Hi Lena, next one for you: a vacuum suction cup gripper for palletising robots. We'd sell it through our dealers to the integrators who build end-of-line cells. It picks full cardboard cartons from above, all day, in dusty halls from −10 to 60 °C. I count on 500 a year. Dealers will soon ask for longer and shorter ones, so I don't want new tooling for each length. We have to build it for about €250.

It must lift 23 kg with a factor of two while the robot accelerates upward at 5 m/s², so 680 N of pull-off force. Carton tops slant by up to 4 degrees, and ordinary board leaks about 50 L/min over a face the size of the tool. A small carton that covers only a third of the tool must still hold at 5 kg, same factor. Grip within half a second, let go within half a second, and don't drop the carton if the air or the power fails. Keep it under 160 mm wide with everything swaying, 350 mm long with its fittings, 120 mm from the mounting face to the carton, and 3.5 kg.

The robots bring 6 bar air to the wrist in a 10 mm hose, 250 L/min at most, plus a second air line in a 6 mm hose. That's all there is. Integrators bolt on their own adapter plates with four M8 bolts, and the spacing along the tool differs from robot to robot. They also want a G1/8 port for a vacuum switch and somewhere to hang a carton sensor. People work next to these cells, so 75 dB(A) at a metre. Whatever makes the vacuum will clog, so it must come out for cleaning with hand tools while the gripper stays on the robot.

**Design reasoning**

## What the cartons ask for

- Full load: 23 kg × (9.81 + 5) m/s² × 2 = 681 N, the 680 N of the brief.
- Small carton: 5 × 14.81 × 2 = 148 N from a third of the cups, while the rest suck open air.
- Slant: 4° over the 237 mm between opposite corner cups is 16.6 mm, so each cup needs more stroke than that.
- Leak: about 50 L/min with everything covered.

## Cups, vacuum source and body

| Choice | Option | At the brief's limits | Result |
|---|---|---|---|
| Cups | 8 of 65 mm | scaled bellows are 72 mm tall; with a 9 mm fitting and 50 mm body, 131 mm deep | over 120 mm |
| | 18 of 42.5 mm, 3 × 6 | 106 mm deep | chosen |
| Vacuum | pump in the cell | 860 L/min through a 7 mm bore would be 372 m/s | hose chokes |
| | single-stage ejector | draws roughly the air it takes, 250 L/min | hardly enough to shut 12 open cup valves, which take 216 L/min |
| | two three-stage cartridges | take 250 L/min, draw 860 L/min free | chosen |
| Open cups | a 1 mm orifice in each | see below | about 615 N on leaking board, under the 680 N |
| | ball valve with a bleed | | chosen |
| Body | milled from solid | a 4.4 kg block for about 1.5 kg of body | costly, and tied to one length |
| | extruded hollow | one die, sawn to length | chosen |

Making the vacuum on the tool means that only compressed air comes up the arm. A cartridge pair draws 238, 86, 71 and 50 L/min at −30, −50, −60 and −70 kPa.

## Eighteen bellows on a 44 mm grid

The mean of crest and waist is (42.5 + 22) / 2 = 32.3 mm, or 817 mm². At −60 kPa that is 49 N at best. The folds give way before that; in silicone of 50 Shore A, the softest batch, I estimate 38 N a cup, and 18 × 38 = 684 N. This must be pulled on a plate.

The cup is silicone of 55 ± 5 Shore A, which changes little in stiffness between −10 and 60 °C. It strokes 20 mm against the 16.6 mm needed. The folds are then about 44 mm across, so neighbours just meet. A wider cup would need a wider grid.

The neck snaps over a 13.5 mm barb on a turned G1/4 fitting, so a worn cup changes by hand.

## A ball behind each cup

An 8 mm steel ball lies on a mesh disc in the fitting. The rush of air into an uncovered cup lifts it 2 mm onto a coned seat. I estimate 18 L/min to lift one, so 325 L/min for all 18, under half of the free suction.

The ball weighs 20 mN and shuts on 5.9 mm², so it drops again below 3.5 kPa of difference. A 1 mm bleed beside the seat lets a late cup fill with vacuum. It passes at most about 7 L/min.

A plain 1 mm orifice would be cheaper. But to pass a 3 L/min leak, the cup must hold at least 101 × 3/7 = 43 kPa absolute, which is −58 kPa at best, and about −54 kPa with the chamber at −68. The open 2.5 mm seat avoids that loss.

With 12 cups open and 6 on leaking board, the flow is 12 × 7 + 6 × 3 = 102 L/min, which the cartridges hold at about −47 kPa. Six cups then pull 6 × 38 × 47/60 = 179 N.

## One extrusion as chamber, manifold and mount

The 130 × 50 mm profile is itself the vacuum chamber. Its floor is 4 mm, with ribs to 13 mm under the three cup columns, which give depth for thread and valve seat.

Two T-slots in the back, 92 mm apart, take M8 nuts at any spacing along the tool. If one nut took all 680 N, each 3 mm lip would see 340 × 5.75 / (14 × 3² / 6) = 93 MPa, against a yield of about 170 MPa. A slot in each side takes the sensor.

Milled caps close the ends, each with one O-ring in a groove that follows the profile's wall. Dowels keep them from going on upside down.

## Cartridges that come out through the cap

The ejector housing hangs from the supply cap inside the chamber. Air enters the cap at G1/4, runs down a 12.5 mm feed and crosses to both nozzles. At 6 bar each 17 mm nozzle seat pushes with 227 mm² × 0.6 MPa = 136 N, which the cartridge's M22 thread takes.

Exhaust goes into a plenum in the cap, then through a felt pad and a slotted cover. I estimate 6 kPa of back pressure.

## Materials and processes

| Piece | Material | Process | What it asks of the shape |
|---|---|---|---|
| Body profile | aluminium 6063-T6 | extruded, sawn, milled, drilled | constant section |
| Two caps | aluminium 6061-T6 | milled, black anodised | shared outline, seal and screws |
| Suction cup | silicone | moulded round a core | core strips out through the throat |
| Cup fitting | aluminium 6061-T6 | turned from hexagon bar | two chuckings |
| Ejector housing | aluminium 6061-T6 | flat bar, milled | cartridge bores from one end |
| Silencer | felt | die-cut | flat |
| Exhaust cover | stainless steel 304 | laser-cut | flat |

At 500 a year the extrusion and the cup carry the costly tooling, and the felt a cheap steel-rule die; 1,000 caps a year don't pay for a casting die. Cartridges, balls, mesh discs, O-rings, slot nuts, screws, dowels and push-in fittings are bought.

## Hoses, assembly and cleaning

There are no cables. The 10 mm hose feeds the end of the supply cap. Two G1/8 ports in its back lead into the chamber: one takes the 6 mm hose for a release pulse, the other is plugged until the switch goes in.

1. Dowel and plug the housing, and screw it to the supply cap on its O-rings.
2. Slide it into the profile; fit four cap screws, the slot nuts and the blank cap.
3. Load each fitting with ring, disc and ball, and screw it in from below.
4. Screw in the cartridges; add air fitting, felt, cover and remaining port fittings. Push on the cups.

For cleaning, first shut off and vent the air: the instructions to integrators require the cell to have a lockable valve for this between its air tank and the robot, as its suction valve stays open without power. Then pull the hose and undo two M3 screws. The cover passes over the air fitting, the felt lifts out and a 14 mm key unscrews the cartridges. Their heads have no gap to spare beside the fitting's hexagon: if a corner is in the way, the freed cartridge is shifted 0.2 mm in its clearance. The mesh discs come out with the cup fittings.

## Check against the brief

| Target | Verdict |
|---|---|
| 23 kg, 680 N | to be tested; 684 N estimated for the softest cups |
| 4° slant | met, 20 mm stroke for 16.6 mm; sealing with the hardest cups to be tested |
| Leaking board | to be tested; 18 × 3 = 54 L/min gives about −68 kPa, −60 needed |
| Small carton, 5 kg | to be tested; 179 N estimated, 148 N needed |
| Grip in 0.5 s | about 0.2 s on tight board for 1.1 L; missed on leaking board, about 0.49 s to −60 kPa after the hose has filled |
| Release in 0.5 s | to be tested |
| Air or power fails | tight carton under all 18 cups: held by non-return valves; small carton or leaking board: missed |
| Width 160 mm | met, 132 mm with folds closed, 141 mm with cups leaning 10° |
| Length 350 mm | met, 301.5 mm over the air fitting |
| Depth 120 mm | met, 106 mm |
| 3.5 kg | about 3.0 kg estimated, to be weighed |
| −10 to 60 °C, dust, all day | to be tested, with the wear of cups and valves |
| 6 bar, 250 L/min, two hoses | hoses met; air not shown: 2 × 125 = 250 L/min by rating leaves nothing for the cartridges' tolerance, to be measured before release |
| M8, G1/8, sensor | met: four nuts, 14 to 236 mm apart along the tool; one plugged port; a slot with a 10 mm mouth in each side |
| 75 dB(A) | to be tested |
| Cleaning on the robot | met, with 2 mm and 14 mm hexagon keys, and a 17 mm spanner for the cup fittings |
| Other lengths | met; one die, with a new saw length, hole pattern and number of cups |
| 500 a year, €250 | not costed; the single extrusion, bought cartridges, flat-bar housing and shared cap serve it, but the sum must be worked out from quotes before release, first for the cartridges and the 18 cups with their fittings |

Trade-offs, and what must still be settled:

- On leaking board without air, 0.9 L/s fills the chamber from −60 to −20 kPa, where 23 kg just hangs, in 1.1 × 0.4 / 0.9 = 0.5 s. The instructions require the cell's suction valve to be normally open, so that a power cut alone keeps the air on. A small carton drops sooner still when the air fails, since the bleeds of 12 open cups let in 12 × 7 = 84 L/min. The cell needs an air tank behind a non-return valve, and ahead of that valve a pressure switch that tells the robot to set the carton down. For as long as this takes, the tank must give 250 / 60 = 4.2 L of free air a second without falling below the pressure that the cartridges need. A power cut that outlasts the air, or a torn hose, still drops it, so the instructions also require a fence that keeps people out from under the tool. That doesn't meet the brief: whoever wrote the brief must be asked whether a fence will do, and the point stays open until that is answered.
- A cup that lands late on leaking board keeps its ball shut and gets less vacuum. The instructions therefore have the air come on only after landing.
- Cartridges that take 210 L/min would need about 0.9 s to grip leaking board, as they draw only 6 L/min beyond the leak at −60 kPa. These use all the air there is: 60 × 250 / 210 = 71 L/min leaves 17. With the full leak from the start, the chamber is at −30 kPa after 0.06 s. The next 20 kPa are 0.22 L at 1.45 L/s and the last 10 are 0.11 L at 0.4 L/s, so 0.06 + 0.15 + 0.28 = 0.49 s. The hose behind the cell's valve must fill before that, so the 0.5 s is still missed. A filler of 0.2 L must therefore go into the free end of the chamber, beyond the ejector housing and clear of the valves: 0.49 × 0.9 / 1.1 = 0.40 s, which leaves 0.1 s for the hose. Without air, a leaking carton then drops sooner by the same share. How near the wrist the valve must sit, how loud the tool is, and whether the balls of covered cups stay down as the folds close, must be tested.
- The pull-off force has no spare. A batch may come out 5 Shore A softer than ordered. If 50 were ordered, that rubber would be about 15% softer, and I estimate 610 N, a factor of 1.8. The cups are therefore ordered at 55 ± 5 Shore A, so the softest batch is the 50 behind the 38 N a cup. That batch must be pulled on the plate at −60 kPa, and the hardest must still seal on board and give way to the slant; both are to be tested.
- Lips pressed flat may just touch.
- The release fitting stands 16 mm behind the mounting face, so adapter plates must stay clear of the supply cap.

Still open, and not in the model below: the filler in the chamber, and the cell's air tank with its pressure switch. The lowest pressure at which the cartridges still hold a carton must be measured, and the tank sized by it. No release without them, nor before the grip on leaking board and the question of the fence are settled.

design.py (build123d, millimetres) builds the pieces and their assembly, and ends with product, the parts list, where each made piece names the folder of its shop programs. Its other words: bodies: what moves as one, the first standing still; joins: how the copies of a body hold; joints: a tree, each at 0 in the pose drawn; holds_by: the pair that keeps a setting, or hand, or load; flexible: thin and springy; stops: copies that meet at the end of a range; springs: their two ends; cables: drawn only; order: each copy with the way it comes from, and how far; show: about six seconds of the product at work; stands: false if it is held, hung or bolted down; mounted: what a wall, door or bench holds; limbs: a latch, tab or flap that bends as part of its piece; carries: the load of its use; yearly: how many are made in a year; spec: the ratings, loads, sizes and flows of such a product; turn: leaves its place by turning; drives: what moves each axis; tools: tool points with their payload.

FILE: design.py
"""Vacuum area gripper: 18 bellows cups on an extruded body with two built-in ejector cartridges."""

import math

from build123d import *


# Threads: major diameter, pitch, tap drill
M3 = (3, 0.5, 2.5)
M4 = (4, 0.7, 3.3)
M8 = (8, 1.25, 6.8)
M22 = (22, 1.5, 20.5)
G18 = (9.728, 0.907, 8.8)  # ISO 228 G1/8
G14 = (13.157, 1.337, 11.8)  # ISO 228 G1/4
M3_CLEAR, M4_CLEAR = 3.4, 4.5
DRILL_ANGLE = 140
LEAD_IN, BREAK = 0.5, 0.3
CORD, GLAND_DEPTH, GLAND_W = 1.5, 1.2, 2  # all O-rings are squeezed by a fifth

# Cup grid
PITCH, COLUMNS, ROWS = 44, 3, 6

# Body profile: x across, y from the cup face to the back, z along
WIDTH, HEIGHT, LENGTH = 130, 50, 250
FRONT_R, BACK_R, EDGE_R, SLOT_R, CAVITY_R = 1, 3, 0.5, 2, 2
SIDE_MOUTH, SIDE_LIP = 10, 2.5
SIDE_INNER, SIDE_DEPTH = 18, 8.5
FLUTES, FLUTE_Y, FLUTE_PITCH, FLUTE_W, FLUTE_DEPTH, FLUTE_R = 4, 5, 2.5, 1.6, 0.4, 0.4
WALL, FLOOR, ROOF, RIB_W, RIB_H = 3, 4, 4, 18, 13  # each wall is a land for the O-rings of the caps
SLOT_X, SLOT_MOUTH, SLOT_INNER, SLOT_DEPTH, SLOT_LIP = 46, 8.5, 20, 10, 3  # T-slots for M8 nuts
CAVITY_X = WIDTH / 2 - SIDE_DEPTH - WALL
CAVITY_Y = HEIGHT - SLOT_DEPTH - WALL
BAY_X = SLOT_X - SLOT_INNER / 2 - WALL

# Suction holes with their valves
RING_SEAT_D, RING_SEAT_DEPTH = 13.7, 2.5
CUP_TAP_DEPTH, SEAT_Y = 8.9, 11
SEAT_D, SEAT_MOUTH = 2.5, 5  # a shallow cone: the ball shuts on 6 mm2 and drops off again under 3.5 kPa
BALL_D, BALL_TRAVEL, CAGE_D = 8, 2, 9  # lifts at 18 L/min; all 18 at once take 325 L/min, under half of the ejector's free flow
BLEED_D, BLEED_AT = 1, 4  # 7 L/min at most past a shut ball, which feeds a cup that seals late as a plain orifice would
BALL_SHUT_Y = SEAT_Y + (SEAT_MOUTH / 2 * math.cos(math.radians(DRILL_ANGLE / 2)) - BALL_D / 2) / math.sin(math.radians(DRILL_ANGLE / 2))
BALL_Y = BALL_SHUT_Y - BALL_TRAVEL

# End caps, their seals, screws and dowels; every screwed joint closes metal to metal, at 2 N m on M4 and 0.9 on M3
CAP_T, CAP_CHAMFER = 17, 0.5
SCREW_X, SCREW_SPAN, NOTCH_W, NOTCH_DEPTH = 61, 33, 8, 5
SCREW_L, M4_TAP_DEPTH, M4_DRILL_DEPTH = 20, 10, 13
SMALL_SCREW_L, EJECTOR_SCREW_L, M3_TAP_DEPTH, M3_DRILL_DEPTH = 8, 12, 8, 10
SEAL_EDGE, SEAL_R = 2.2, 4  # the O-ring's groove from the front and the back, and its bends
DOWEL_D, DOWEL_L, DOWEL_SEAT, DOWEL_SLIP_D, DOWEL_SLIP_DEPTH = 3, 8, 5, 3.2, 3.5
DOWEL_SEAT_D, DOWEL_DRILL_D, DOWEL_DRILL_DEPTH = 2.98, 2.8, 7
CAP_DOWEL_X, CAP_DOWEL_Y = 59, 3.5  # on a cap that is turned over they strike solid metal

# Ports of the supply cap
PORTS, PORT_PITCH, PORT_TAP_DEPTH, PORT_DRILL_DEPTH = 2, 54, 10.8, 12.2  # ISO 1179-1 G1/8, 8.5 of full thread
LINK_D, LINK_Y = M3_CLEAR, 39.6  # from the foot of each G1/8 port into the vacuum chamber
HOLDER_CLEAR, HOLDER_SEAT_D, HOLDER_SEAT_Z = 22.5, 28.6, 2.5

# Silencers: each cartridge blows into a plenum, whose only way out is through a felt pad and the cover
PAD_X, PAD_Y, PAD_L, PAD_W = 28, 20.5, 38, 31
PAD_T, PAD_ROOM, PAD_LEDGE = 6, 5.2, 2  # free, as the cover squeezes it, and the ledge under its rim
PLENUM_Z, POCKET_R = 5.5, 4
SHEET_T = 1.52  # 16 gauge
COVER_L, COVER_W, COVER_PLAY, COVER_SCREW_X, COVER_HOLE_D = 111, 36, 0.3, 51.5, 21
VENTS, VENT_W, VENT_L, VENT_PITCH = 7, 3, 27, 4.8

# Suction cup, 50 to 60 Shore A: z from the end of the neck to the lip
CUP_H, LIP_D, LIP_T, LIP_LAND = 47, 42.5, 0.8, 0.6
THROAT_D, THROAT_Z, THROAT_R = 17.6, 41.7, 0.8
FOLD_D, FOLD_Z, FOLD_R = 42.5, (19.5, 36), (3.5, 2.8)
WAIST_D, WAIST_Z, WAIST_R = (22, 22), (28, 40.5), (1.2, 0.6)
NECK_D, NECK_L, NECK_R, NECK_END_R = 21, 9, 1.5, 1
CUP_WALL, THROAT_WALL, CREASE_R, NECK_BORE = 2.4, 2.2, 0.5, 11  # the wall keeps the folds round under vacuum as the load draws them out
CUP_STROKE, CUP_TILT = 20, 10  # the folds then lie on each other, 44 across, and 43.5 at -0.6 bar
LEDGE_D, BOWL_D, BOWL_RISE = 15, 16, 6  # the ledge that the barb catches, and the bowl round its tip
BASE_WALL, BASE_Z = 3, 21  # inside the first fold: its base is thicker, carries the closed folds and keeps them from spreading

# Cup fitting: z from the face that bears on the body toward the cup
HEX_AF, HEX_H, HEX_FACE_D, HEX_RUN, HEX_ANGLE = 17, 9, 16.6, 2, 30
THREAD_L, THREAD_CHAMFER, NOSE_D, NOSE_L, RELIEF_W = 6.8, 1, 11.2, 10.5, 2.5  # a pipe stud, tightened to 3 N m
STEM_D, BARB_D, BARB_TIP_D, BARB_L, BARB_LAND = 11.5, 13.5, 10, 5, 0.5  # a ramp of 21 degrees: on by hand with 60 N, off with 105
FITTING_BORE, STRAINER_D, STRAINER_T = 7, 9.3, 0.5
CAGE_FLOOR = BALL_Y - BALL_D / 2 - STRAINER_T

# Ejector housing: y from the cartridges' axes, z from the supply cap inward
EJECTOR_W, EJECTOR_H, EJECTOR_L = 88.9, 25.4, 128  # flat bar 3 1/2 x 1 inch
EJECTOR_Y, JET_X = 21.5, 23.5
KEEL_W, KEEL_H = 21, 5.7  # a keel under each cartridge; the rest stands 1.5 clear of the valves
WINDOW_W, WINDOW_FROM, WINDOW_TO, WINDOW_R = 24, 16, 100, 8  # lays all three stages open to the vacuum chamber
HOLDER_TAP_DEPTH, NOSE_SEAT_D, NOSE_DRILL_D, NOSE_SEAT_Z = 13, 17, 16.5, (102, 115)
LEAD_BALL_D = 19.05  # its flank leads the nozzle's O-ring into the seat
FEED_D, FEED_Y, FEED_DEPTH = 12.5, 3, 121  # takes the air to the inner end
CROSS_Y, CROSS_Z, CROSS_DEPTH, CROSS_TAP_DEPTH = 1.5, 119.5, 64, 8  # from one side through the feed to both nozzles
EJECTOR_SCREW_X, EJECTOR_SCREW_Y, EJECTOR_DOWEL_X, EJECTOR_DOWEL_Y = 40, 8, 41, -3.5  # they fit one way up only
LEAD_BALL_Z = NOSE_SEAT_Z[0] - math.sqrt(LEAD_BALL_D**2 - NOSE_SEAT_D**2) / 2

# Bought parts
M4_HEAD, M3_HEAD, BUTTON_HEAD = (7, 4, 3, 2.2), (5.5, 3, 2.5, 1.3), (5.7, 1.65, 2, 1.1)  # diameter, height, key and its depth
FITTING_RING_D, NOZZLE_RING_D, HOLDER_RING_D, FEED_RING_D, SCREW_RING_D, CAP_RING_D = 11, 14, 23, 14, 4, 93
NUT_W, NUT_L, NUT_T, NUT_SPAN, NUT_PLAY, NUT_BALL_D, NUT_BALL_X = 18, 14, 5.5, 120, 0.3, 3, 6.5
INLET = (G14, 6.5, 17, 7.5, 19, 10, 17, 7)  # thread and its length, hexagon and its height, height, hose and its depth, bore
BLOW_OFF = (G18, 5.5, 13, 6, 16, 6, 14, 4.5)
RELEASE_T, COLLET_WALL = 1.5, 1.2
PLUG_HEAD, PORT_THREAD_L = (14, 2.5, 5, 4), 5

# Ejector cartridge: z as in the housing
HOLDER_HEAD, HOLDER_THREAD_L = (28, 3, 14, 6), 8  # the exhaust leaves through the key's socket; tightened to 4 N m
CARTRIDGE_D, CARTRIDGE_L, NOZZLE_Z, NOZZLE_PLAY, NOZZLE_RING_Z = 19, 114, 98, 0.1, 107
STAGES, STAGE_PORT_D = ((12, 38), (6.5, 66), (4, 90)), 8  # bore and place of each stage, from the exhaust
JET_D, JET_L, JET_FEED_D = 1.53, 10, 6

# Ratings
SUPPLY_BAR, VACUUM_BAR, PULL_OFF, PAYLOAD_KG, CARTON_SLANT = 6, -0.7, 680, 23, 4

# Places
END_Z = INLET[4] - SHEET_T
BODY_Z = END_Z + CAP_T
INLET_Y = EJECTOR_Y + FEED_Y
THROAT_Y = -HEX_H - WAIST_Z[1]
COLUMN_X = [(i - (COLUMNS - 1) / 2) * PITCH for i in range(COLUMNS)]
ROW_Z = [LENGTH / 2 + (k - (ROWS - 1) / 2) * PITCH for k in range(ROWS)]
CUPS = [(x, z) for z in ROW_Z for x in COLUMN_X]
BLEEDS = [(x, z + BLEED_AT) for x, z in CUPS]
CAP_SCREWS = [(s * SCREW_X, (HEIGHT + t * SCREW_SPAN) / 2) for s in (-1, 1) for t in (-1, 1)]
NOTCHES = [(x + math.copysign(NOTCH_W / 2, x), y) for x, y in CAP_SCREWS]
CAP_DOWELS = [(s * CAP_DOWEL_X, CAP_DOWEL_Y) for s in (-1, 1)]
PORT_X = [(i - (PORTS - 1) / 2) * PORT_PITCH for i in range(PORTS)]
JETS = [(s * JET_X, 0) for s in (-1, 1)]
EJECTOR_SCREWS = [(s * EJECTOR_SCREW_X, EJECTOR_SCREW_Y) for s in (-1, 1)]
EJECTOR_DOWELS = [(s * EJECTOR_DOWEL_X, EJECTOR_DOWEL_Y) for s in (-1, 1)]
WINDOWS = [(x, (WINDOW_FROM + WINDOW_TO) / 2) for x, _ in JETS]
PADS = [(s * PAD_X, PAD_Y) for s in (-1, 1)]
COVER_SCREWS = [(s * COVER_SCREW_X, 0) for s in (-1, 1)]
VENT_X = [x + (i - (VENTS - 1) / 2) * VENT_PITCH for x, _ in PADS for i in range(VENTS)]
NUTS = [(s * SLOT_X, (LENGTH + t * NUT_SPAN) / 2) for s in (-1, 1) for t in (-1, 1)]

UP = (Align.CENTER, Align.CENTER, Align.MIN)
DOWN = (Align.CENTER, Align.CENTER, Align.MAX)


def tan(degrees):
    return math.tan(math.radians(degrees))


def on_cap(points, y0=EJECTOR_Y):
    """Places of the ejector, or of the cover, as the supply cap has them."""
    return [(x, y + y0) for x, y in points]


def both_sides(half):
    """The corners of a section that is symmetric about x = 0."""
    return half + [(-x, y, r) for x, y, r in reversed(half)]


def seal_path(out=0):
    """Corners of the line that a cap's O-ring follows along the middle of the profile's walls, or of one so far outside it."""
    side, shelf, bay = CAVITY_X + WALL / 2 + out, CAVITY_Y + WALL / 2 + out, BAY_X + WALL / 2 + out
    return both_sides([(side, SEAL_EDGE - out, SEAL_R + out), (side, shelf, SEAL_R + out), (bay, shelf, SEAL_R - out), (bay, HEIGHT - SEAL_EDGE + out, SEAL_R + out)])


# Corners (x, y, radius) of the caps
CAP_OUTLINE = both_sides([(WIDTH / 2, 0, FRONT_R), (WIDTH / 2, HEIGHT, BACK_R)])

# Outlines (radius, z) of the fitting's threaded end and of the chamfers on its hexagon
FITTING_NOSE = [(NOSE_D / 2 - BREAK, -NOSE_L), (NOSE_D / 2, BREAK - NOSE_L), (NOSE_D / 2, -THREAD_L),
                (G14[0] / 2, THREAD_CHAMFER - THREAD_L)]
HEX_CHAMFER = [(HEX_FACE_D / 2, 0), (HEX_FACE_D / 2 + HEX_RUN, HEX_RUN * tan(HEX_ANGLE)),
               (HEX_FACE_D / 2 + HEX_RUN, HEX_H - HEX_RUN * tan(HEX_ANGLE)), (HEX_FACE_D / 2, HEX_H)]


def rounded(corners):
    """A face from corners (x, y, radius)."""
    with BuildSketch() as face:
        with BuildLine():
            FilletPolyline([c[:2] for c in corners], radius=[c[2] for c in corners], close=True)
        make_face()
    return face.sketch


def wrapped(circles):
    """A face whose edge runs round circles (x, y, radius): to the left if the radius is positive, a corner if it is 0."""
    runs = []
    for (x0, y0, r0), (x1, y1, r1) in zip(circles, circles[1:] + circles[:1]):
        way = math.atan2(y1 - y0, x1 - x0) - math.asin((r1 - r0) / math.hypot(x1 - x0, y1 - y0))
        runs.append([Vector(x + r * math.sin(way), y - r * math.cos(way)) for x, y, r in ((x0, y0, r0), (x1, y1, r1))])
    with BuildSketch() as face:
        with BuildLine():
            for (start, end), (after, _) in zip(runs, runs[1:] + runs[:1]):
                Line(start, end)
                if (after - end).length > 1e-6:
                    TangentArc(end, after, tangent=end - start)
        make_face()
    return face.sketch


def turned(outline):
    """The solid that an outline (radius, z) sweeps about z."""
    with BuildPart() as solid:
        with BuildSketch(Plane.XZ):
            Polygon(*outline, align=None)
        revolve(axis=Axis.Z)
    return solid.part


def bore(*steps, mouth=0, point=False):
    """A hole down from z = 0 in steps (diameter, depth), with a chamfer at its mouth or the drill's point at its end."""
    outline, top = [(0, 0)] + [(steps[0][0] / 2 + mouth, 0)] * bool(mouth), mouth
    for d, depth in steps:
        outline += [(d / 2, -top), (d / 2, -depth)]
        top = depth
    return turned(outline + [(0, -top - point * steps[-1][0] / 2 / tan(DRILL_ANGLE / 2))])


def sink(hole, plane, points):
    """Cuts a hole into the piece under way at each point of a face's plane."""
    with Locations(plane), Locations(*points):
        add(hole, mode=Mode.SUBTRACT)


def underside(points):
    """Places (x, y) as Plane.YX, the face that looks toward -z, has them."""
    return [(y, x) for x, y in points]


def m4_hole():
    return bore((M4[0], M4_TAP_DEPTH), (M4[2], M4_DRILL_DEPTH), point=True)


def m3_hole():
    return bore((M3[0], M3_TAP_DEPTH), (M3[2], M3_DRILL_DEPTH), point=True)


def dowel_seat():
    return bore((DOWEL_SEAT_D, DOWEL_SEAT), (DOWEL_DRILL_D, DOWEL_DRILL_DEPTH), mouth=BREAK, point=True)


def dowel_slip():
    return bore((DOWEL_SLIP_D, DOWEL_SLIP_DEPTH), mouth=BREAK, point=True)


def profile_outline():
    side = WIDTH / 2
    flutes = [(side - FLUTE_DEPTH * (s == 0), FLUTE_Y + k * FLUTE_PITCH + s * FLUTE_W / 2, FLUTE_R) for k in range(FLUTES) for s in (-1, 0, 1)]

    def t_slot(mouth, inner, lip, depth):
        flank = [(mouth / 2, 0, EDGE_R), (mouth / 2, lip, EDGE_R), (inner / 2, lip, EDGE_R), (inner / 2, depth, SLOT_R)]
        return both_sides(flank)

    side_slot = [(side - deep, HEIGHT / 2 - across, r) for across, deep, r in t_slot(SIDE_MOUTH, SIDE_INNER, SIDE_LIP, SIDE_DEPTH)]
    back_slot = [(SLOT_X + across, HEIGHT - deep, r) for across, deep, r in t_slot(SLOT_MOUTH, SLOT_INNER, SLOT_LIP, SLOT_DEPTH)]
    return both_sides([CAP_OUTLINE[0], *flutes, *side_slot, CAP_OUTLINE[1], *back_slot])


def cavity_outline():
    near, far = RIB_W / 2, PITCH - RIB_W / 2
    half = [(near, RIB_H), (near, FLOOR), (far, FLOOR), (far, RIB_H), (CAVITY_X, RIB_H), (CAVITY_X, CAVITY_Y), (BAY_X, CAVITY_Y), (BAY_X, HEIGHT - ROOF)]
    return both_sides([(x, y, CAVITY_R) for x, y in half])


def make_body_profile():
    with BuildPart() as body:
        with BuildSketch():
            add(rounded(profile_outline()))
            add(rounded(cavity_outline()), mode=Mode.SUBTRACT)
        extrude(amount=LENGTH)
        # Suction holes: O-ring seat, G1/4 thread, valve seat and bleed
        sink(bore((RING_SEAT_D, RING_SEAT_DEPTH), (G14[0], CUP_TAP_DEPTH), (G14[2], SEAT_Y), mouth=BREAK), Plane.XZ, CUPS)
        sink(bore((SEAT_D, RIB_H)), Plane.XZ, CUPS)
        sink(bore((SEAT_MOUTH, SEAT_Y), point=True), Plane.XZ, CUPS)
        sink(bore((BLEED_D, RIB_H - SEAT_Y)), Plane.XZ.offset(-SEAT_Y), BLEEDS)
        # Cap screws and dowels at both ends
        for hole, points in ((m4_hole(), CAP_SCREWS), (dowel_slip(), CAP_DOWELS)):
            sink(hole, Plane.XY.offset(LENGTH), points)
            sink(hole, Plane.YX, underside(points))
    return body.part


def make_blank_cap():
    """z = 0 is the face toward the profile."""
    with BuildPart() as cap:
        extrude(rounded(CAP_OUTLINE), amount=CAP_T)
        chamfer(cap.edges().group_by(Axis.Z)[-1], CAP_CHAMFER)
        # The screw heads lie in notches that are open to the sides
        with BuildSketch(Plane.XY.offset(CAP_T)):
            with Locations(*NOTCHES):
                SlotCenterToCenter(NOTCH_W, NOTCH_W)
        extrude(amount=-NOTCH_DEPTH, mode=Mode.SUBTRACT)
        sink(bore((M4_CLEAR, CAP_T)), Plane.XY.offset(CAP_T), CAP_SCREWS)
        sink(dowel_seat(), Plane.YX, underside(CAP_DOWELS))
        # Groove for the O-ring round the vacuum chamber
        with BuildSketch():
            add(rounded(seal_path(GLAND_W / 2)))
            add(rounded(seal_path(-GLAND_W / 2)), mode=Mode.SUBTRACT)
        extrude(amount=GLAND_DEPTH, mode=Mode.SUBTRACT)
    return cap.part


def make_supply_cap():
    """The blank cap with the inlet, the exhaust and the vacuum ports."""
    recess = Plane.XY.offset(CAP_T - SHEET_T)
    with BuildPart() as cap:
        add(make_blank_cap())
        # Recess for the exhaust cover; behind each of its grilles the seat of a felt pad, and a plenum
        with BuildSketch(recess), Locations((0, PAD_Y)):
            RectangleRounded(COVER_L + 2 * COVER_PLAY, COVER_W + 2 * COVER_PLAY, POCKET_R)
        extrude(amount=SHEET_T, mode=Mode.SUBTRACT)
        with BuildSketch(recess), Locations(*PADS):
            RectangleRounded(PAD_L, PAD_W, POCKET_R)
        extrude(amount=-PAD_ROOM, mode=Mode.SUBTRACT)
        with BuildSketch(Plane.XY.offset(PLENUM_Z)), Locations(*PADS):
            RectangleRounded(PAD_L - 2 * PAD_LEDGE, PAD_W - 2 * PAD_LEDGE, POCKET_R)
        extrude(amount=CAP_T - PLENUM_Z, mode=Mode.SUBTRACT)
        # The cartridges go in from outside, and seal under their heads
        sink(bore((HOLDER_SEAT_D, CAP_T - HOLDER_SEAT_Z), (HOLDER_CLEAR, CAP_T)), Plane.XY.offset(CAP_T), on_cap(JETS))
        # Air inlet, ISO 1179-1 G1/4, tapped through to the O-ring of the feed
        sink(bore((G14[0], CAP_T), mouth=LEAD_IN), recess, [(0, INLET_Y)])
        sink(bore((FEED_RING_D + 2 * CORD, GLAND_DEPTH)), Plane.YX, underside([(0, INLET_Y)]))
        # Fixings of the ejector, each screw inside an O-ring, and of the cover
        sink(bore((SCREW_RING_D + 2 * CORD, GLAND_DEPTH), (M3_CLEAR, PLENUM_Z)), Plane.YX, underside(on_cap(EJECTOR_SCREWS)))
        sink(dowel_slip(), Plane.YX, underside(on_cap(EJECTOR_DOWELS)))
        sink(m3_hole(), recess, on_cap(COVER_SCREWS, PAD_Y))
        # Vacuum ports in the back, ISO 1179-1 G1/8
        sink(bore((G18[0], PORT_TAP_DEPTH), (G18[2], PORT_DRILL_DEPTH), mouth=BREAK), Plane.ZX.offset(HEIGHT), [(CAP_T / 2, x) for x in PORT_X])
        sink(bore((LINK_D, CAP_T / 2), point=True), Plane.YX, underside([(x, LINK_Y) for x in PORT_X]))
    return cap.part


def make_silencer():
    """Polyester needle felt, 0.2 kPa at 1 m/s."""
    with BuildPart() as pad:
        with BuildSketch():
            RectangleRounded(PAD_L, PAD_W, POCKET_R)
        extrude(amount=PAD_T)
    return pad.part


def make_exhaust_cover():
    with BuildPart() as cover:
        with BuildSketch():
            RectangleRounded(COVER_L, COVER_W, POCKET_R)
            with Locations((0, INLET_Y - PAD_Y)):
                Circle(COVER_HOLE_D / 2, mode=Mode.SUBTRACT)
            with Locations(*[(x, 0) for x in VENT_X]):
                SlotOverall(VENT_L, VENT_W, rotation=90, mode=Mode.SUBTRACT)
            with Locations(*COVER_SCREWS):
                Circle(M3_CLEAR / 2, mode=Mode.SUBTRACT)
        extrude(amount=SHEET_T)
    return cover.part


def make_suction_cup():
    """Bellows of 2.5 folds."""
    crests = [(FOLD_D / 2 - r, z, r) for z, r in zip(FOLD_Z, FOLD_R)]
    waists = [(d / 2 + r, z, -r) for d, z, r in zip(WAIST_D, WAIST_Z, WAIST_R)]
    outside = [(NECK_D / 2 - NECK_END_R, NECK_END_R, NECK_END_R), (NECK_D / 2 + NECK_R, NECK_L, -NECK_R), crests[0], waists[0], crests[1], waists[1]]
    lip = [(LIP_D / 2, CUP_H - LIP_T, 0), (LIP_D / 2, CUP_H, 0), (LIP_D / 2 - LIP_LAND, CUP_H, 0)]
    throat = [(THROAT_D / 2 + THROAT_R, THROAT_Z, THROAT_R), (THROAT_D / 2 + THROAT_WALL, WAIST_Z[1] - WAIST_R[1], THROAT_WALL)]
    creases = [(FOLD_D / 2 - wall - CREASE_R, z, -CREASE_R) for wall, z in ((BASE_WALL, BASE_Z), (CUP_WALL, FOLD_Z[1]))]
    inside = [creases[1], (WAIST_D[0] / 2 + WAIST_R[0], WAIST_Z[0], WAIST_R[0] + CUP_WALL), creases[0]]
    neck = [(BOWL_D / 2, NECK_L + BOWL_RISE, 0), (LEDGE_D / 2, NECK_L, 0), (NECK_BORE / 2, NECK_L, 0), (NECK_BORE / 2, LEAD_IN, 0), (NECK_BORE / 2 + LEAD_IN, 0, 0)]
    with BuildPart() as cup:
        with BuildSketch(Plane.XZ):
            add(wrapped(outside + lip + throat + inside + neck))
        revolve(axis=Axis.Z)
    return cup.part


def make_cup_fitting():
    """Barb for the cup, ISO 228 G1/4 thread, and the cage of the valve ball."""
    relief, shoulder = RING_SEAT_D / 2 - GLAND_DEPTH, HEX_H + NECK_L
    with BuildPart() as fitting:
        add(turned([(0, -NOSE_L), *FITTING_NOSE, (G14[0] / 2, -RELIEF_W), (relief, -RELIEF_W), (relief, 0),
                    *HEX_CHAMFER, (STEM_D / 2, HEX_H), (STEM_D / 2, shoulder), (BARB_D / 2, shoulder),
                    (BARB_D / 2, shoulder + BARB_LAND), (BARB_TIP_D / 2, shoulder + BARB_L), (0, shoulder + BARB_L)]))
        with BuildSketch(Plane.XY.offset(-NOSE_L)):
            RegularPolygon(HEX_AF / 2, 6, major_radius=False)
        extrude(amount=NOSE_L + shoulder + BARB_L, mode=Mode.INTERSECT)
        sink(bore((CAGE_D, NOSE_L - CAGE_FLOOR), (FITTING_BORE, NOSE_L + shoulder + BARB_L), mouth=BREAK), Plane.YX.offset(NOSE_L), [(0, 0)])
    return fitting.part


def make_ejector_housing():
    """Holds two cartridges with their exhausts toward the supply cap."""
    with BuildPart() as housing:
        with BuildSketch():
            with Locations((0, KEEL_H / 2)):
                Rectangle(EJECTOR_W, EJECTOR_H - KEEL_H)
            with Locations(*JETS):
                Rectangle(KEEL_W, EJECTOR_H)
        extrude(amount=EJECTOR_L)
        # Thread and nozzle seat of each cartridge, in line and cut from one end
        sink(bore((M22[0], HOLDER_TAP_DEPTH), (M22[2], WINDOW_TO), mouth=BREAK, point=True), Plane.YX, underside(JETS))
        sink(bore((NOSE_SEAT_D, NOSE_SEAT_Z[1]), (NOSE_DRILL_D, FEED_DEPTH), point=True), Plane.YX, underside(JETS))
        with Locations(*[(x, y, LEAD_BALL_Z) for x, y in JETS]):
            Sphere(LEAD_BALL_D / 2, mode=Mode.SUBTRACT)
        with BuildSketch(Plane.XZ), Locations(*WINDOWS):
            RectangleRounded(WINDOW_W, WINDOW_TO - WINDOW_FROM, WINDOW_R)
        extrude(amount=EJECTOR_H, both=True, mode=Mode.SUBTRACT)
        # Feed, and the cross hole with its G1/8 plug
        sink(bore((FEED_D, FEED_DEPTH), point=True), Plane.YX, underside([(0, FEED_Y)]))
        sink(bore((G18[0], CROSS_TAP_DEPTH), (G18[2], CROSS_DEPTH), mouth=BREAK, point=True), Plane.YZ.offset(EJECTOR_W / 2), [(CROSS_Y, CROSS_Z)])
        sink(m3_hole(), Plane.YX, underside(EJECTOR_SCREWS))
        sink(dowel_seat(), Plane.YX, underside(EJECTOR_DOWELS))
    return housing.part


# Bought parts


def make_ejector_cartridge():
    """Three stages in a screw-in holder; unscrewing it draws the nozzle's O-ring out of its seat."""
    # Its nozzles, flaps, inlet strainer and non-return valve are drawn as plain air ways
    head, height, key, depth = HOLDER_HEAD
    top, nose = -HOLDER_SEAT_Z - height, (NOSE_SEAT_D - NOZZLE_PLAY) / 2
    with BuildPart() as cartridge:
        add(turned([(0, top), (head / 2, top), (head / 2, -HOLDER_SEAT_Z), (M22[0] / 2, -HOLDER_SEAT_Z), (M22[0] / 2, HOLDER_THREAD_L), (CARTRIDGE_D / 2, HOLDER_THREAD_L),
                    (CARTRIDGE_D / 2, NOZZLE_Z), (nose, NOZZLE_Z), (nose, CARTRIDGE_L - LEAD_IN), (nose - LEAD_IN, CARTRIDGE_L), (0, CARTRIDGE_L)]))
        with BuildSketch(Plane.XZ):
            with Locations((NOSE_SEAT_D / 2, NOZZLE_RING_Z)):
                Rectangle(2 * GLAND_DEPTH, GLAND_W)
            with Locations(((HOLDER_RING_D + CORD) / 2, -HOLDER_SEAT_Z - GLAND_DEPTH / 2)):
                Rectangle(GLAND_W, GLAND_DEPTH)
        revolve(axis=Axis.Z, mode=Mode.SUBTRACT)
        with BuildSketch(Plane.XY.offset(top)):
            RegularPolygon(key / 2, 6, major_radius=False)
        extrude(amount=depth, mode=Mode.SUBTRACT)
        sink(bore(*STAGES, (JET_D, STAGES[-1][1] + JET_L), (JET_FEED_D, CARTRIDGE_L)), Plane.YX, [(0, 0)])
        sink(bore((STAGE_PORT_D, CARTRIDGE_D)), Plane.XZ.offset(CARTRIDGE_D / 2), [(0, z) for _, z in STAGES])
    return cartridge.part


def make_strainer():
    """Keeps dust from the valve and the ejector; each blow-off clears it."""
    # Woven mesh that dishes as it is pressed into the cage, drawn as a flat disc
    with BuildPart() as strainer:
        Cylinder(STRAINER_D / 2, STRAINER_T, align=UP)
    return strainer.part


def make_valve_ball():
    with BuildPart() as ball:
        Sphere(BALL_D / 2)
    return ball.part


def make_o_ring(d):
    # Drawn free, not stretched and squeezed
    with BuildPart() as ring:
        Torus((d + CORD) / 2, CORD / 2)
    return ring.part


def make_cap_o_ring():
    """A round ring, as it lies in its groove."""
    path = rounded(seal_path()).wire()
    with BuildPart() as ring:
        with BuildSketch(path ^ 0):
            Circle(CORD / 2)
        sweep(path=path)
    return ring.part


def make_dowel():
    with BuildPart() as dowel:
        Cylinder(DOWEL_D / 2, DOWEL_L, align=UP)
        chamfer(dowel.edges().filter_by(GeomType.CIRCLE), BREAK)
    return dowel.part


def socket_head(head, thread, length):
    d, height, key, depth = head
    with BuildPart() as screw:
        Cylinder(d / 2, height, align=UP)
        chamfer(screw.edges().sort_by(Axis.Z)[-1], LEAD_IN)
        Cylinder(thread[0] / 2, length, align=DOWN)
        with BuildSketch(Plane.XY.offset(height)):
            RegularPolygon(key / 2, 6, major_radius=False)
        extrude(amount=-depth, mode=Mode.SUBTRACT)
    return screw.part


def make_cap_screw():
    """ISO 4762 M4."""
    return socket_head(M4_HEAD, M4, SCREW_L)


def make_ejector_screw():
    """ISO 4762 M3."""
    return socket_head(M3_HEAD, M3, EJECTOR_SCREW_L)


def make_port_plug():
    # The sealing ring under the head is left out
    return socket_head(PLUG_HEAD, G18, PORT_THREAD_L)


def make_button_screw():
    """ISO 7380 M3."""
    d, height, key, depth = BUTTON_HEAD
    rim, crown = (d / 2, height / 4), (d / 4, height)
    with BuildPart() as screw:
        with BuildSketch(Plane.XZ):
            with BuildLine():
                Polyline(crown, (0, height), (0, 0), (d / 2, 0), rim)
                RadiusArc(rim, crown, -M3[0])
            make_face()
        revolve(axis=Axis.Z)
        Cylinder(M3[0] / 2, SMALL_SCREW_L, align=DOWN)
        with BuildSketch(Plane.XY.offset(height)):
            RegularPolygon(key / 2, 6, major_radius=False)
        extrude(amount=-depth, mode=Mode.SUBTRACT)
    return screw.part


def make_slot_nut():
    """z = 0 bears under the lips of the slot; the spring balls press on its floor."""
    # The balls are drawn as the floor pushes them in, in one piece with the nut
    with BuildPart() as nut:
        Box(NUT_W, NUT_L, NUT_T, align=DOWN)
        chamfer(nut.edges().filter_by(Axis.Y), LEAD_IN)
        Box(SLOT_MOUTH - NUT_PLAY, NUT_L, SLOT_LIP / 2, align=UP)
        with Locations(*[(s * NUT_BALL_X, 0, SLOT_LIP - SLOT_DEPTH + NUT_BALL_D / 2) for s in (-1, 1)]):
            Sphere(NUT_BALL_D / 2 - 0.01)
        Hole(M8[0] / 2)
    return nut.part


def push_in(size, thread_l, af, hex_h, height, hose, hose_depth, way):
    """Straight push-in fitting with a release ring."""
    # Its collet and its sealing rings are left out
    barrel, collet, ring = af / 2 - BREAK, hose / 2 + COLLET_WALL, af / 2 - BREAK - LEAD_IN
    neck, rim = height - 2 * RELEASE_T, height - RELEASE_T
    with BuildPart() as fitting:
        with BuildSketch():
            RegularPolygon(af / 2, 6, major_radius=False)
        extrude(amount=hex_h)
        add(turned([(0, -thread_l), (size[0] / 2, -thread_l), (size[0] / 2, 0), (barrel, 0), (barrel, neck),
                    (collet, neck), (collet, rim), (ring, rim), (ring, height), (0, height)]))
        sink(bore((hose, hose_depth), (way, height + thread_l)), Plane.XY.offset(height), [(0, 0)])
    return fitting.part


def make_air_inlet_fitting():
    return push_in(*INLET)


def make_blow_off_fitting():
    return push_in(*BLOW_OFF)


if __name__ == "__main__":
    body = Location((0, 0, BODY_Z))
    far_end = body * Location((0, 0, LENGTH))
    near_end = body * Location((0, 0, 0), (0, 180, 0))
    recess = near_end * Location((0, 0, CAP_T - SHEET_T))
    cover = recess * Location((0, PAD_Y, 0))
    ejector = body * Location((0, EJECTOR_Y, 0))
    holes = [body * Location((x, 0, z), (90, 0, 0)) for x, z in CUPS]
    jets = [ejector * Location((x, y, 0)) for x, y in JETS]
    ports = [Location((x, HEIGHT, END_Z + CAP_T / 2), (-90, 0, 0)) for x in PORT_X]
    cross_hole = ejector * Location((EJECTOR_W / 2, CROSS_Y, CROSS_Z), (0, 90, 0))

    cup, fitting, strainer, ball = make_suction_cup(), make_cup_fitting(), make_strainer(), make_valve_ball()
    cartridge, silencer, cap_ring = make_ejector_cartridge(), make_silencer(), make_cap_o_ring()
    screw, short_screw, button, dowel, nut, plug = make_cap_screw(), make_ejector_screw(), make_button_screw(), make_dowel(), make_slot_nut(), make_port_plug()
    fitting_ring, nozzle_ring, holder_ring, screw_ring = (make_o_ring(d) for d in (FITTING_RING_D, NOZZLE_RING_D, HOLDER_RING_D, SCREW_RING_D))

    assembly = Compound(children=[
        body * make_body_profile(),  # Body profile-1
        near_end * make_supply_cap(),  # Supply cap-1
        far_end * make_blank_cap(),  # Blank cap-1
        *[end * Location((0, 0, GLAND_DEPTH / 2)) * cap_ring for end in (near_end, far_end)],  # Cap O-ring
        *[end * Location((x, y, CAP_T - NOTCH_DEPTH)) * screw for end in (near_end, far_end) for x, y in CAP_SCREWS],  # Cap screw, thread lock
        *[end * Location((x, y, DOWEL_SEAT - DOWEL_L)) * dowel for end, points in ((near_end, CAP_DOWELS), (far_end, CAP_DOWELS), (ejector, EJECTOR_DOWELS)) for x, y in points],  # Dowel
        *[hole * Location((0, 0, HEX_H)) * cup for hole in holes],  # Suction cup
        *[hole * fitting for hole in holes],  # Cup fitting
        *[hole * Location((0, 0, -RELIEF_W / 2)) * fitting_ring for hole in holes],  # Fitting O-ring
        *[hole * Location((0, 0, -CAGE_FLOOR - STRAINER_T)) * strainer for hole in holes],  # Cup filter
        *[hole * Location((0, 0, -BALL_Y)) * ball for hole in holes],  # Valve ball
        ejector * make_ejector_housing(),  # Ejector housing-1
        *[near_end * Location((x, y, PLENUM_Z)) * short_screw for x, y in on_cap(EJECTOR_SCREWS)],  # Ejector screw, thread lock
        *[near_end * Location((x, y, GLAND_DEPTH / 2)) * screw_ring for x, y in on_cap(EJECTOR_SCREWS)],  # Screw O-ring
        near_end * Location((0, INLET_Y, GLAND_DEPTH / 2)) * make_o_ring(FEED_RING_D),  # Feed O-ring-1
        *[jet * cartridge for jet in jets],  # Ejector cartridge
        *[jet * Location((0, 0, NOZZLE_RING_Z)) * nozzle_ring for jet in jets],  # Nozzle O-ring
        *[jet * Location((0, 0, -HOLDER_SEAT_Z - GLAND_DEPTH / 2)) * holder_ring for jet in jets],  # Holder O-ring
        *[recess * Location((x, y, -PAD_T)) * silencer for x, y in PADS],  # Silencer
        cover * make_exhaust_cover(),  # Exhaust cover-1
        *[cover * Location((x, y, SHEET_T)) * button for x, y in COVER_SCREWS],  # Cover screw, thread lock
        recess * Location((0, INLET_Y, 0)) * make_air_inlet_fitting(),  # Air inlet fitting-1
        ports[1] * make_blow_off_fitting(),  # Blow-off fitting-1
        *[place * plug for place in (ports[0], cross_hole)],  # Port plug
        *[body * Location((x, HEIGHT - SLOT_LIP, z), (-90, 0, 0)) * nut for x, z in NUTS],  # Slot nut
    ])


def names(piece, count, first=1):
    return [f"{piece}-{n}" for n in range(first, first + count)]


def thread(size, male, start, end):
    return {"male": male, "d": size[0], "pitch": size[1], "from": start, "to": end}


def bellows(motion, value):
    """A value for each cup from its place along the body."""
    return {f"bellows {n}.{motion}": value(z) for n, (_, z) in enumerate(CUPS, 1)}


def lips(angle):
    return {f"lip {n}": angle for n in range(1, len(CUPS) + 1)}


def uncovered_valves(travel):
    return {f"valve {n}": travel for n, (_, z) in enumerate(CUPS, 1) if z > LENGTH / 2}


N = len(CUPS)
CAPS = ("Supply cap-1", "Blank cap-1")
BLACK = "#26262a anodised"
EXHAUST = [PAD_X, PAD_Y, END_Z + SHEET_T / 2]
PLUS_Y, MINUS_Y, PLUS_Z, MINUS_Z = [0, 1, 0], [0, -1, 0], [0, 0, 1], [0, 0, -1]

product = {
    "name": "Vacuum area gripper with 18 bellows suction cups",
    "yearly": 500,
    "pieces": {
        "Body profile": {"folder": "body_profile", "material": "aluminium 6063-T6", "finish": "aluminium",
                         "threads": [thread(G14, False, [x, RING_SEAT_DEPTH, z], [x, CUP_TAP_DEPTH, z]) for x, z in CUPS]},
        "Supply cap": {"folder": "supply_cap", "material": "aluminium 6061-T6", "finish": BLACK},
        "Blank cap": {"folder": "blank_cap", "material": "aluminium 6061-T6", "finish": BLACK},
        "Suction cup": {"folder": "suction_cup", "material": "silicone", "finish": "#2f8ff5 plastic"},
        "Cup fitting": {"folder": "cup_fitting", "material": "aluminium 6061-T6", "finish": BLACK,
                        "threads": [thread(G14, True, [0, 0, -RELIEF_W], [0, 0, -THREAD_L])]},
        "Ejector housing": {"folder": "ejector_housing", "material": "aluminium 6061-T6", "finish": "aluminium"},
        "Silencer": {"folder": "silencer", "material": "felt", "finish": "grey felt"},
        "Exhaust cover": {"folder": "exhaust_cover", "material": "stainless steel 304", "finish": "stainless steel"},
        "Cap screw, thread lock": {"bought": "ISO4762 M4x20", "finish": "stainless steel"},
        "Ejector screw, thread lock": {"bought": "ISO4762 M3x12", "finish": "stainless steel"},
        "Cover screw, thread lock": {"bought": "ISO7380 M3x8", "finish": "stainless steel"},
        "Dowel": {"bought": "ISO2338 3x8"},
        "Valve ball": {"bought": "BALL 8", "material": "stainless steel 420"},
        **{f"{name} O-ring": {"bought": f"ORING {d}x{CORD}", "material": "rubber NBR"}
           for name, d in (("Fitting", FITTING_RING_D), ("Nozzle", NOZZLE_RING_D), ("Holder", HOLDER_RING_D), ("Feed", FEED_RING_D), ("Screw", SCREW_RING_D))},
        "Cap O-ring": {"bought": f"O-ring {CAP_RING_D} x {CORD}, laid in a shaped groove", "material": "rubber NBR", "finish": "black rubber", "grams": 0.7},
        "Cup filter": {"bought": "wire mesh filter disc 9.3 x 0.5, 100 mesh", "material": "stainless steel 304", "finish": "stainless steel", "grams": 0.1, "flexible": True},
        "Ejector cartridge": {"bought": "three-stage vacuum ejector cartridge in an M22 x 1.5 holder, 125 L/min at 6 bar, 430 L/min free, -75 kPa, with inlet strainer and non-return valve",
                              "material": "PA6-GF30", "finish": "grey plastic", "grams": 35,
                              "threads": [thread(M22, True, [0, 0, -HOLDER_SEAT_Z], [0, 0, HOLDER_THREAD_L])]},
        "Air inlet fitting": {"bought": "push-in fitting G1/4 for 10 mm hose, with sealing ring", "material": "brass CW617N", "finish": "chrome", "grams": 22,
                              "threads": [thread(G14, True, [0, 0, 0], [0, 0, -INLET[1]])]},
        "Blow-off fitting": {"bought": "push-in fitting G1/8 for 6 mm hose, with sealing ring", "material": "brass CW617N", "finish": "chrome", "grams": 11,
                             "threads": [thread(G18, True, [0, 0, 0], [0, 0, -BLOW_OFF[1]])]},
        "Port plug": {"bought": "hexagon socket plug G1/8, with sealing ring", "material": "brass CW617N", "finish": "chrome", "grams": 5,
                      "threads": [thread(G18, True, [0, 0, 0], [0, 0, -PORT_THREAD_L])]},
        "Slot nut": {"bought": "T-slot nut M8 18 x 14 x 5.5 with spring balls", "material": "steel C45", "finish": "zinc steel", "grams": 9,
                     "threads": [thread(M8, False, [0, 0, 0], [0, 0, -NUT_T])]},
    },
    "bodies": {
        "body": [],
        **{f"cup {n + 1}": [f"Suction cup-{n + 1}"] for n in range(N)},
        **{f"ball {n + 1}": [f"Valve ball-{n + 1}"] for n in range(N)},
        **{f"nut {n + 1}": [f"Slot nut-{n + 1}"] for n in range(len(NUTS))},
    },
    "joins": [
        *[[dowel, piece, "press"] for k, piece in enumerate((*CAPS, "Ejector housing-1")) for dowel in names("Dowel", 2, 2 * k + 1)],
        *[[disc, fitting, "press"] for disc, fitting in zip(names("Cup filter", N), names("Cup fitting", N))],
        *[[cup, fitting, "snap"] for cup, fitting in zip(names("Suction cup", N), names("Cup fitting", N))],
    ],
    "joints": [
        # The neck stays on its barb while the folds close and lean toward any side; here they lean about x only
        *[{"name": f"bellows {n + 1}", "type": "turn-slide", "on": "body", "moves": f"cup {n + 1}", "at": [x, -HEX_H - NECK_L - BARB_L, BODY_Z + z],
           "axis": PLUS_Y, "about": [1, 0, 0], "range": {"slide": [0, CUP_STROKE], "turn": [-CUP_TILT, CUP_TILT]}, "holds_by": "load"} for n, (x, z) in enumerate(CUPS)],
        # Air lifts a ball and its weight drops it, so the valves work with the cups down; it also rolls in its cage
        *[{"name": f"valve {n + 1}", "type": "slide", "on": "body", "moves": f"ball {n + 1}", "at": [x, BALL_Y, BODY_Z + z], "axis": PLUS_Y, "range": [0, BALL_TRAVEL],
           "holds_by": "load"} for n, (x, z) in enumerate(CUPS)],
        # Its spring balls keep a nut in place until the robot's M8 bolt clamps it under the lips of the slot
        *[{"name": f"mount {n + 1}", "type": "slide", "on": "body", "moves": f"nut {n + 1}", "at": [x, HEIGHT - SLOT_LIP, BODY_Z + z], "axis": PLUS_Z if z > LENGTH / 2 else MINUS_Z,
           "range": [NUT_L - NUT_SPAN, (LENGTH - NUT_SPAN - NUT_L) / 2], "holds_by": [f"Slot nut-{n + 1}", "Body profile-1"]} for n, (x, z) in enumerate(NUTS)],
    ],
    # The thin lip bends at the throat and stays on the carton as the folds lean; it does so all round, here about one edge of the throat
    "limbs": [{"name": f"lip {n + 1}", "of": f"Suction cup-{n + 1}", "box": [[-PITCH / 2, -PITCH / 2, WAIST_Z[1]], [PITCH / 2, PITCH / 2, CUP_H + LIP_T]],
               "at": [x, THROAT_Y, BODY_Z + z - WAIST_D[1] / 2], "axis": [1, 0, 0], "range": [0, CUP_TILT], "holds_by": "load"} for n, (x, z) in enumerate(CUPS)],
    # The folds are the cup's own spring, from its neck on the fitting to its lip: free as drawn, 0.6 N/mm, and 23 N when they lie closed
    "springs": [{"copy": f"Suction cup-{n + 1}", "from": ["body", [x, -HEX_H, BODY_Z + z]], "to": [f"lip {n + 1}", [x, THROAT_Y, BODY_Z + z]]} for n, (x, z) in enumerate(CUPS)],
    "stops": [
        *[{"joint": f"valve {n + 1}", "at": at, "between": [f"Valve ball-{n + 1}", other]} for n in range(N) for at, other in ((0, f"Cup filter-{n + 1}"), (BALL_TRAVEL, "Body profile-1"))],
        *[{"joint": f"mount {n + 1}", "at": at, "between": [f"Slot nut-{n + 1}", other]} for n in range(len(NUTS))
          for at, other in ((NUT_L - NUT_SPAN, f"Slot nut-{(n ^ 1) + 1}"), ((LENGTH - NUT_SPAN - NUT_L) / 2, CAPS[n % 2]))],
    ],
    "order": [
        {"group": "insert", "steps": [
            {"put": ["Ejector housing-1"]},
            {"put": names("Dowel", 2, 5), "from": MINUS_Z, "travel": DOWEL_L},
            {"put": ["Port plug-2"], "from": [1, 0, 0], "travel": 10}]},
        {"group": "supply end", "steps": [
            {"put": ["Supply cap-1"]},
            {"put": names("Dowel", 2), "from": PLUS_Z, "travel": DOWEL_L},
            {"put": ["Cap O-ring-1", "Feed O-ring-1", *names("Screw O-ring", 2)], "from": PLUS_Z, "travel": DOWEL_L},
            {"put": ["@insert"], "from": PLUS_Z, "travel": DOWEL_L},
            {"put": names("Ejector screw, thread lock", 2), "from": MINUS_Z, "travel": CAP_T + 10}]},
        {"group": "far end", "steps": [
            {"put": ["Blank cap-1"]},
            {"put": names("Dowel", 2, 3), "from": MINUS_Z, "travel": DOWEL_L},
            {"put": ["Cap O-ring-2"], "from": MINUS_Z, "travel": DOWEL_L}]},
        {"put": ["Body profile-1"]},
        {"put": ["@supply end"], "from": MINUS_Z, "travel": EJECTOR_L + 30},
        {"put": names("Cap screw, thread lock", 4), "from": MINUS_Z, "travel": SCREW_L + 10},
        {"put": names("Slot nut", 4)[::2], "from": PLUS_Z, "travel": LENGTH},
        {"put": names("Slot nut", 4)[1::2], "from": PLUS_Z, "travel": LENGTH - NUT_SPAN},
        {"put": ["@far end"], "from": PLUS_Z, "travel": DOWEL_L},
        {"put": names("Cap screw, thread lock", 4, 5), "from": PLUS_Z, "travel": SCREW_L + 10},
        *[step for n in range(1, N + 1) for step in (
            {"group": f"valve fitting {n}", "steps": [
                {"put": [f"Cup fitting-{n}"]},
                {"put": [f"Fitting O-ring-{n}"], "from": PLUS_Y, "travel": NOSE_L + 5},
                {"put": [f"Cup filter-{n}"], "from": PLUS_Y, "travel": NOSE_L},
                {"put": [f"Valve ball-{n}"], "from": PLUS_Y, "travel": NOSE_L}]},
            {"put": [f"@valve fitting {n}"], "from": MINUS_Y, "travel": NOSE_L + 5})],
        # The cartridges and silencers go in last, and come out for cleaning with the body shut
        *[step for n in (1, 2) for step in (
            {"group": f"cartridge {n}", "steps": [
                {"put": [f"Ejector cartridge-{n}"]},
                {"put": [f"Holder O-ring-{n}"], "from": PLUS_Z, "travel": EJECTOR_L},
                {"put": [f"Nozzle O-ring-{n}"], "from": PLUS_Z, "travel": 15}]},
            {"put": [f"@cartridge {n}"], "from": MINUS_Z, "travel": EJECTOR_L + CAP_T})],
        {"put": ["Air inlet fitting-1"], "from": MINUS_Z, "travel": 15},
        {"put": names("Silencer", 2), "from": MINUS_Z, "travel": 15},
        {"put": ["Exhaust cover-1"], "from": MINUS_Z, "travel": 25},
        {"put": names("Cover screw, thread lock", 2), "from": MINUS_Z, "travel": SMALL_SCREW_L + 5},
        {"put": ["Port plug-1", "Blow-off fitting-1"], "from": PLUS_Y, "travel": 10},
        {"put": names("Suction cup", N), "from": MINUS_Y, "travel": 20},
    ],
    "show": [
        # A large carton: the cups land on its slanted top, the air comes on, and the folds close
        {"move": {**bellows("slide", lambda z: (z - ROW_Z[0]) * tan(CARTON_SLANT)), **bellows("turn", lambda z: -CARTON_SLANT)}, "seconds": 0.9},
        {"move": {**bellows("slide", lambda z: CUP_STROKE), **bellows("turn", lambda z: 0)}, "seconds": 0.8},
        # The load sways as the robot carries it, and is blown off
        {"move": bellows("turn", lambda z: CUP_TILT), "seconds": 0.5},
        {"move": {**bellows("turn", lambda z: -CUP_TILT), **lips(CUP_TILT)}, "seconds": 0.8},
        {"move": {**bellows("turn", lambda z: 0), **lips(0)}, "seconds": 0.4},
        {"move": bellows("slide", lambda z: 0), "seconds": 0.6},
        # A small carton leaves half of the cups uncovered, whose balls shut
        {"move": uncovered_valves(BALL_TRAVEL), "seconds": 0.4},
        {"move": bellows("slide", lambda z: CUP_STROKE * (z < LENGTH / 2)), "seconds": 0.9},
        {"move": {**bellows("slide", lambda z: 0), **uncovered_valves(0)}, "seconds": 0.8},
    ],
    # Air: 6 bar, 250 L/min to the inlet fitting, switched on once the cups have landed. The cell's suction valve is normally open, so a stop or a power cut keeps the grip.
    # Suction of both cartridges: 860 L/min free, and 500, 238, 86, 71 and 50 at -0.1, -0.3, -0.5, -0.6 and -0.7 bar. The silencers take about 6 kPa at free flow.
    # Chamber and cups hold 1.1 L, and reach -0.6 bar in 0.2 s on a tight load.
    # If the air fails, the cartridges' non-return valves shut and the vacuum lasts as long as the load is tight. A 2 bar pulse from the cell's normally shut blow-off valve frees the load.
    # Electrics: none. The cell's vacuum switch goes into the plugged G1/8 port; hoses belong to the robot.
    "cables": [],
    "drives": [],
    # The cups share the payload; the tool point lies amid their lips, and one of them is named for all
    "tools": [{"on": "Suction cup-8", "at": [0, -HEX_H - CUP_H, BODY_Z + LENGTH / 2], "payload_kg": PAYLOAD_KG}],
    "carries": [{"on": names("Cup fitting", N), "newtons": PULL_OFF, "way": MINUS_Y}],
    "stands": False,
    "mounted": ["Body profile-1"],  # through the four slot nuts, by bolts that belong to the robot
    "spec": {
        "grams": 3000,
        "size": [WIDTH, None, None],
        "celsius": [-10, 60],
        "mates": [["Supply cap-1", "G1/4"], ["Supply cap-1", "G1/8"], ["Slot nut-1", "M8"]],
        "loads": [{"in": "Supply cap-1", "bar": SUPPLY_BAR}, {"in": "Ejector housing-1", "bar": SUPPLY_BAR}],
        "flows": [
            {"of": "air", "bar": SUPPLY_BAR, "in": [0, INLET_Y, 3], "out": EXHAUST, "bore": JET_D},
            # A ball on its seat throttles this flow to the bleed; it is not meant to shut it off
            {"of": "air", "bar": VACUUM_BAR, "in": [0, -HEX_H - CUP_H + 8, BODY_Z + ROW_Z[2]], "out": EXHAUST, "open": {"valve 8": 0}},
        ],
    },
}
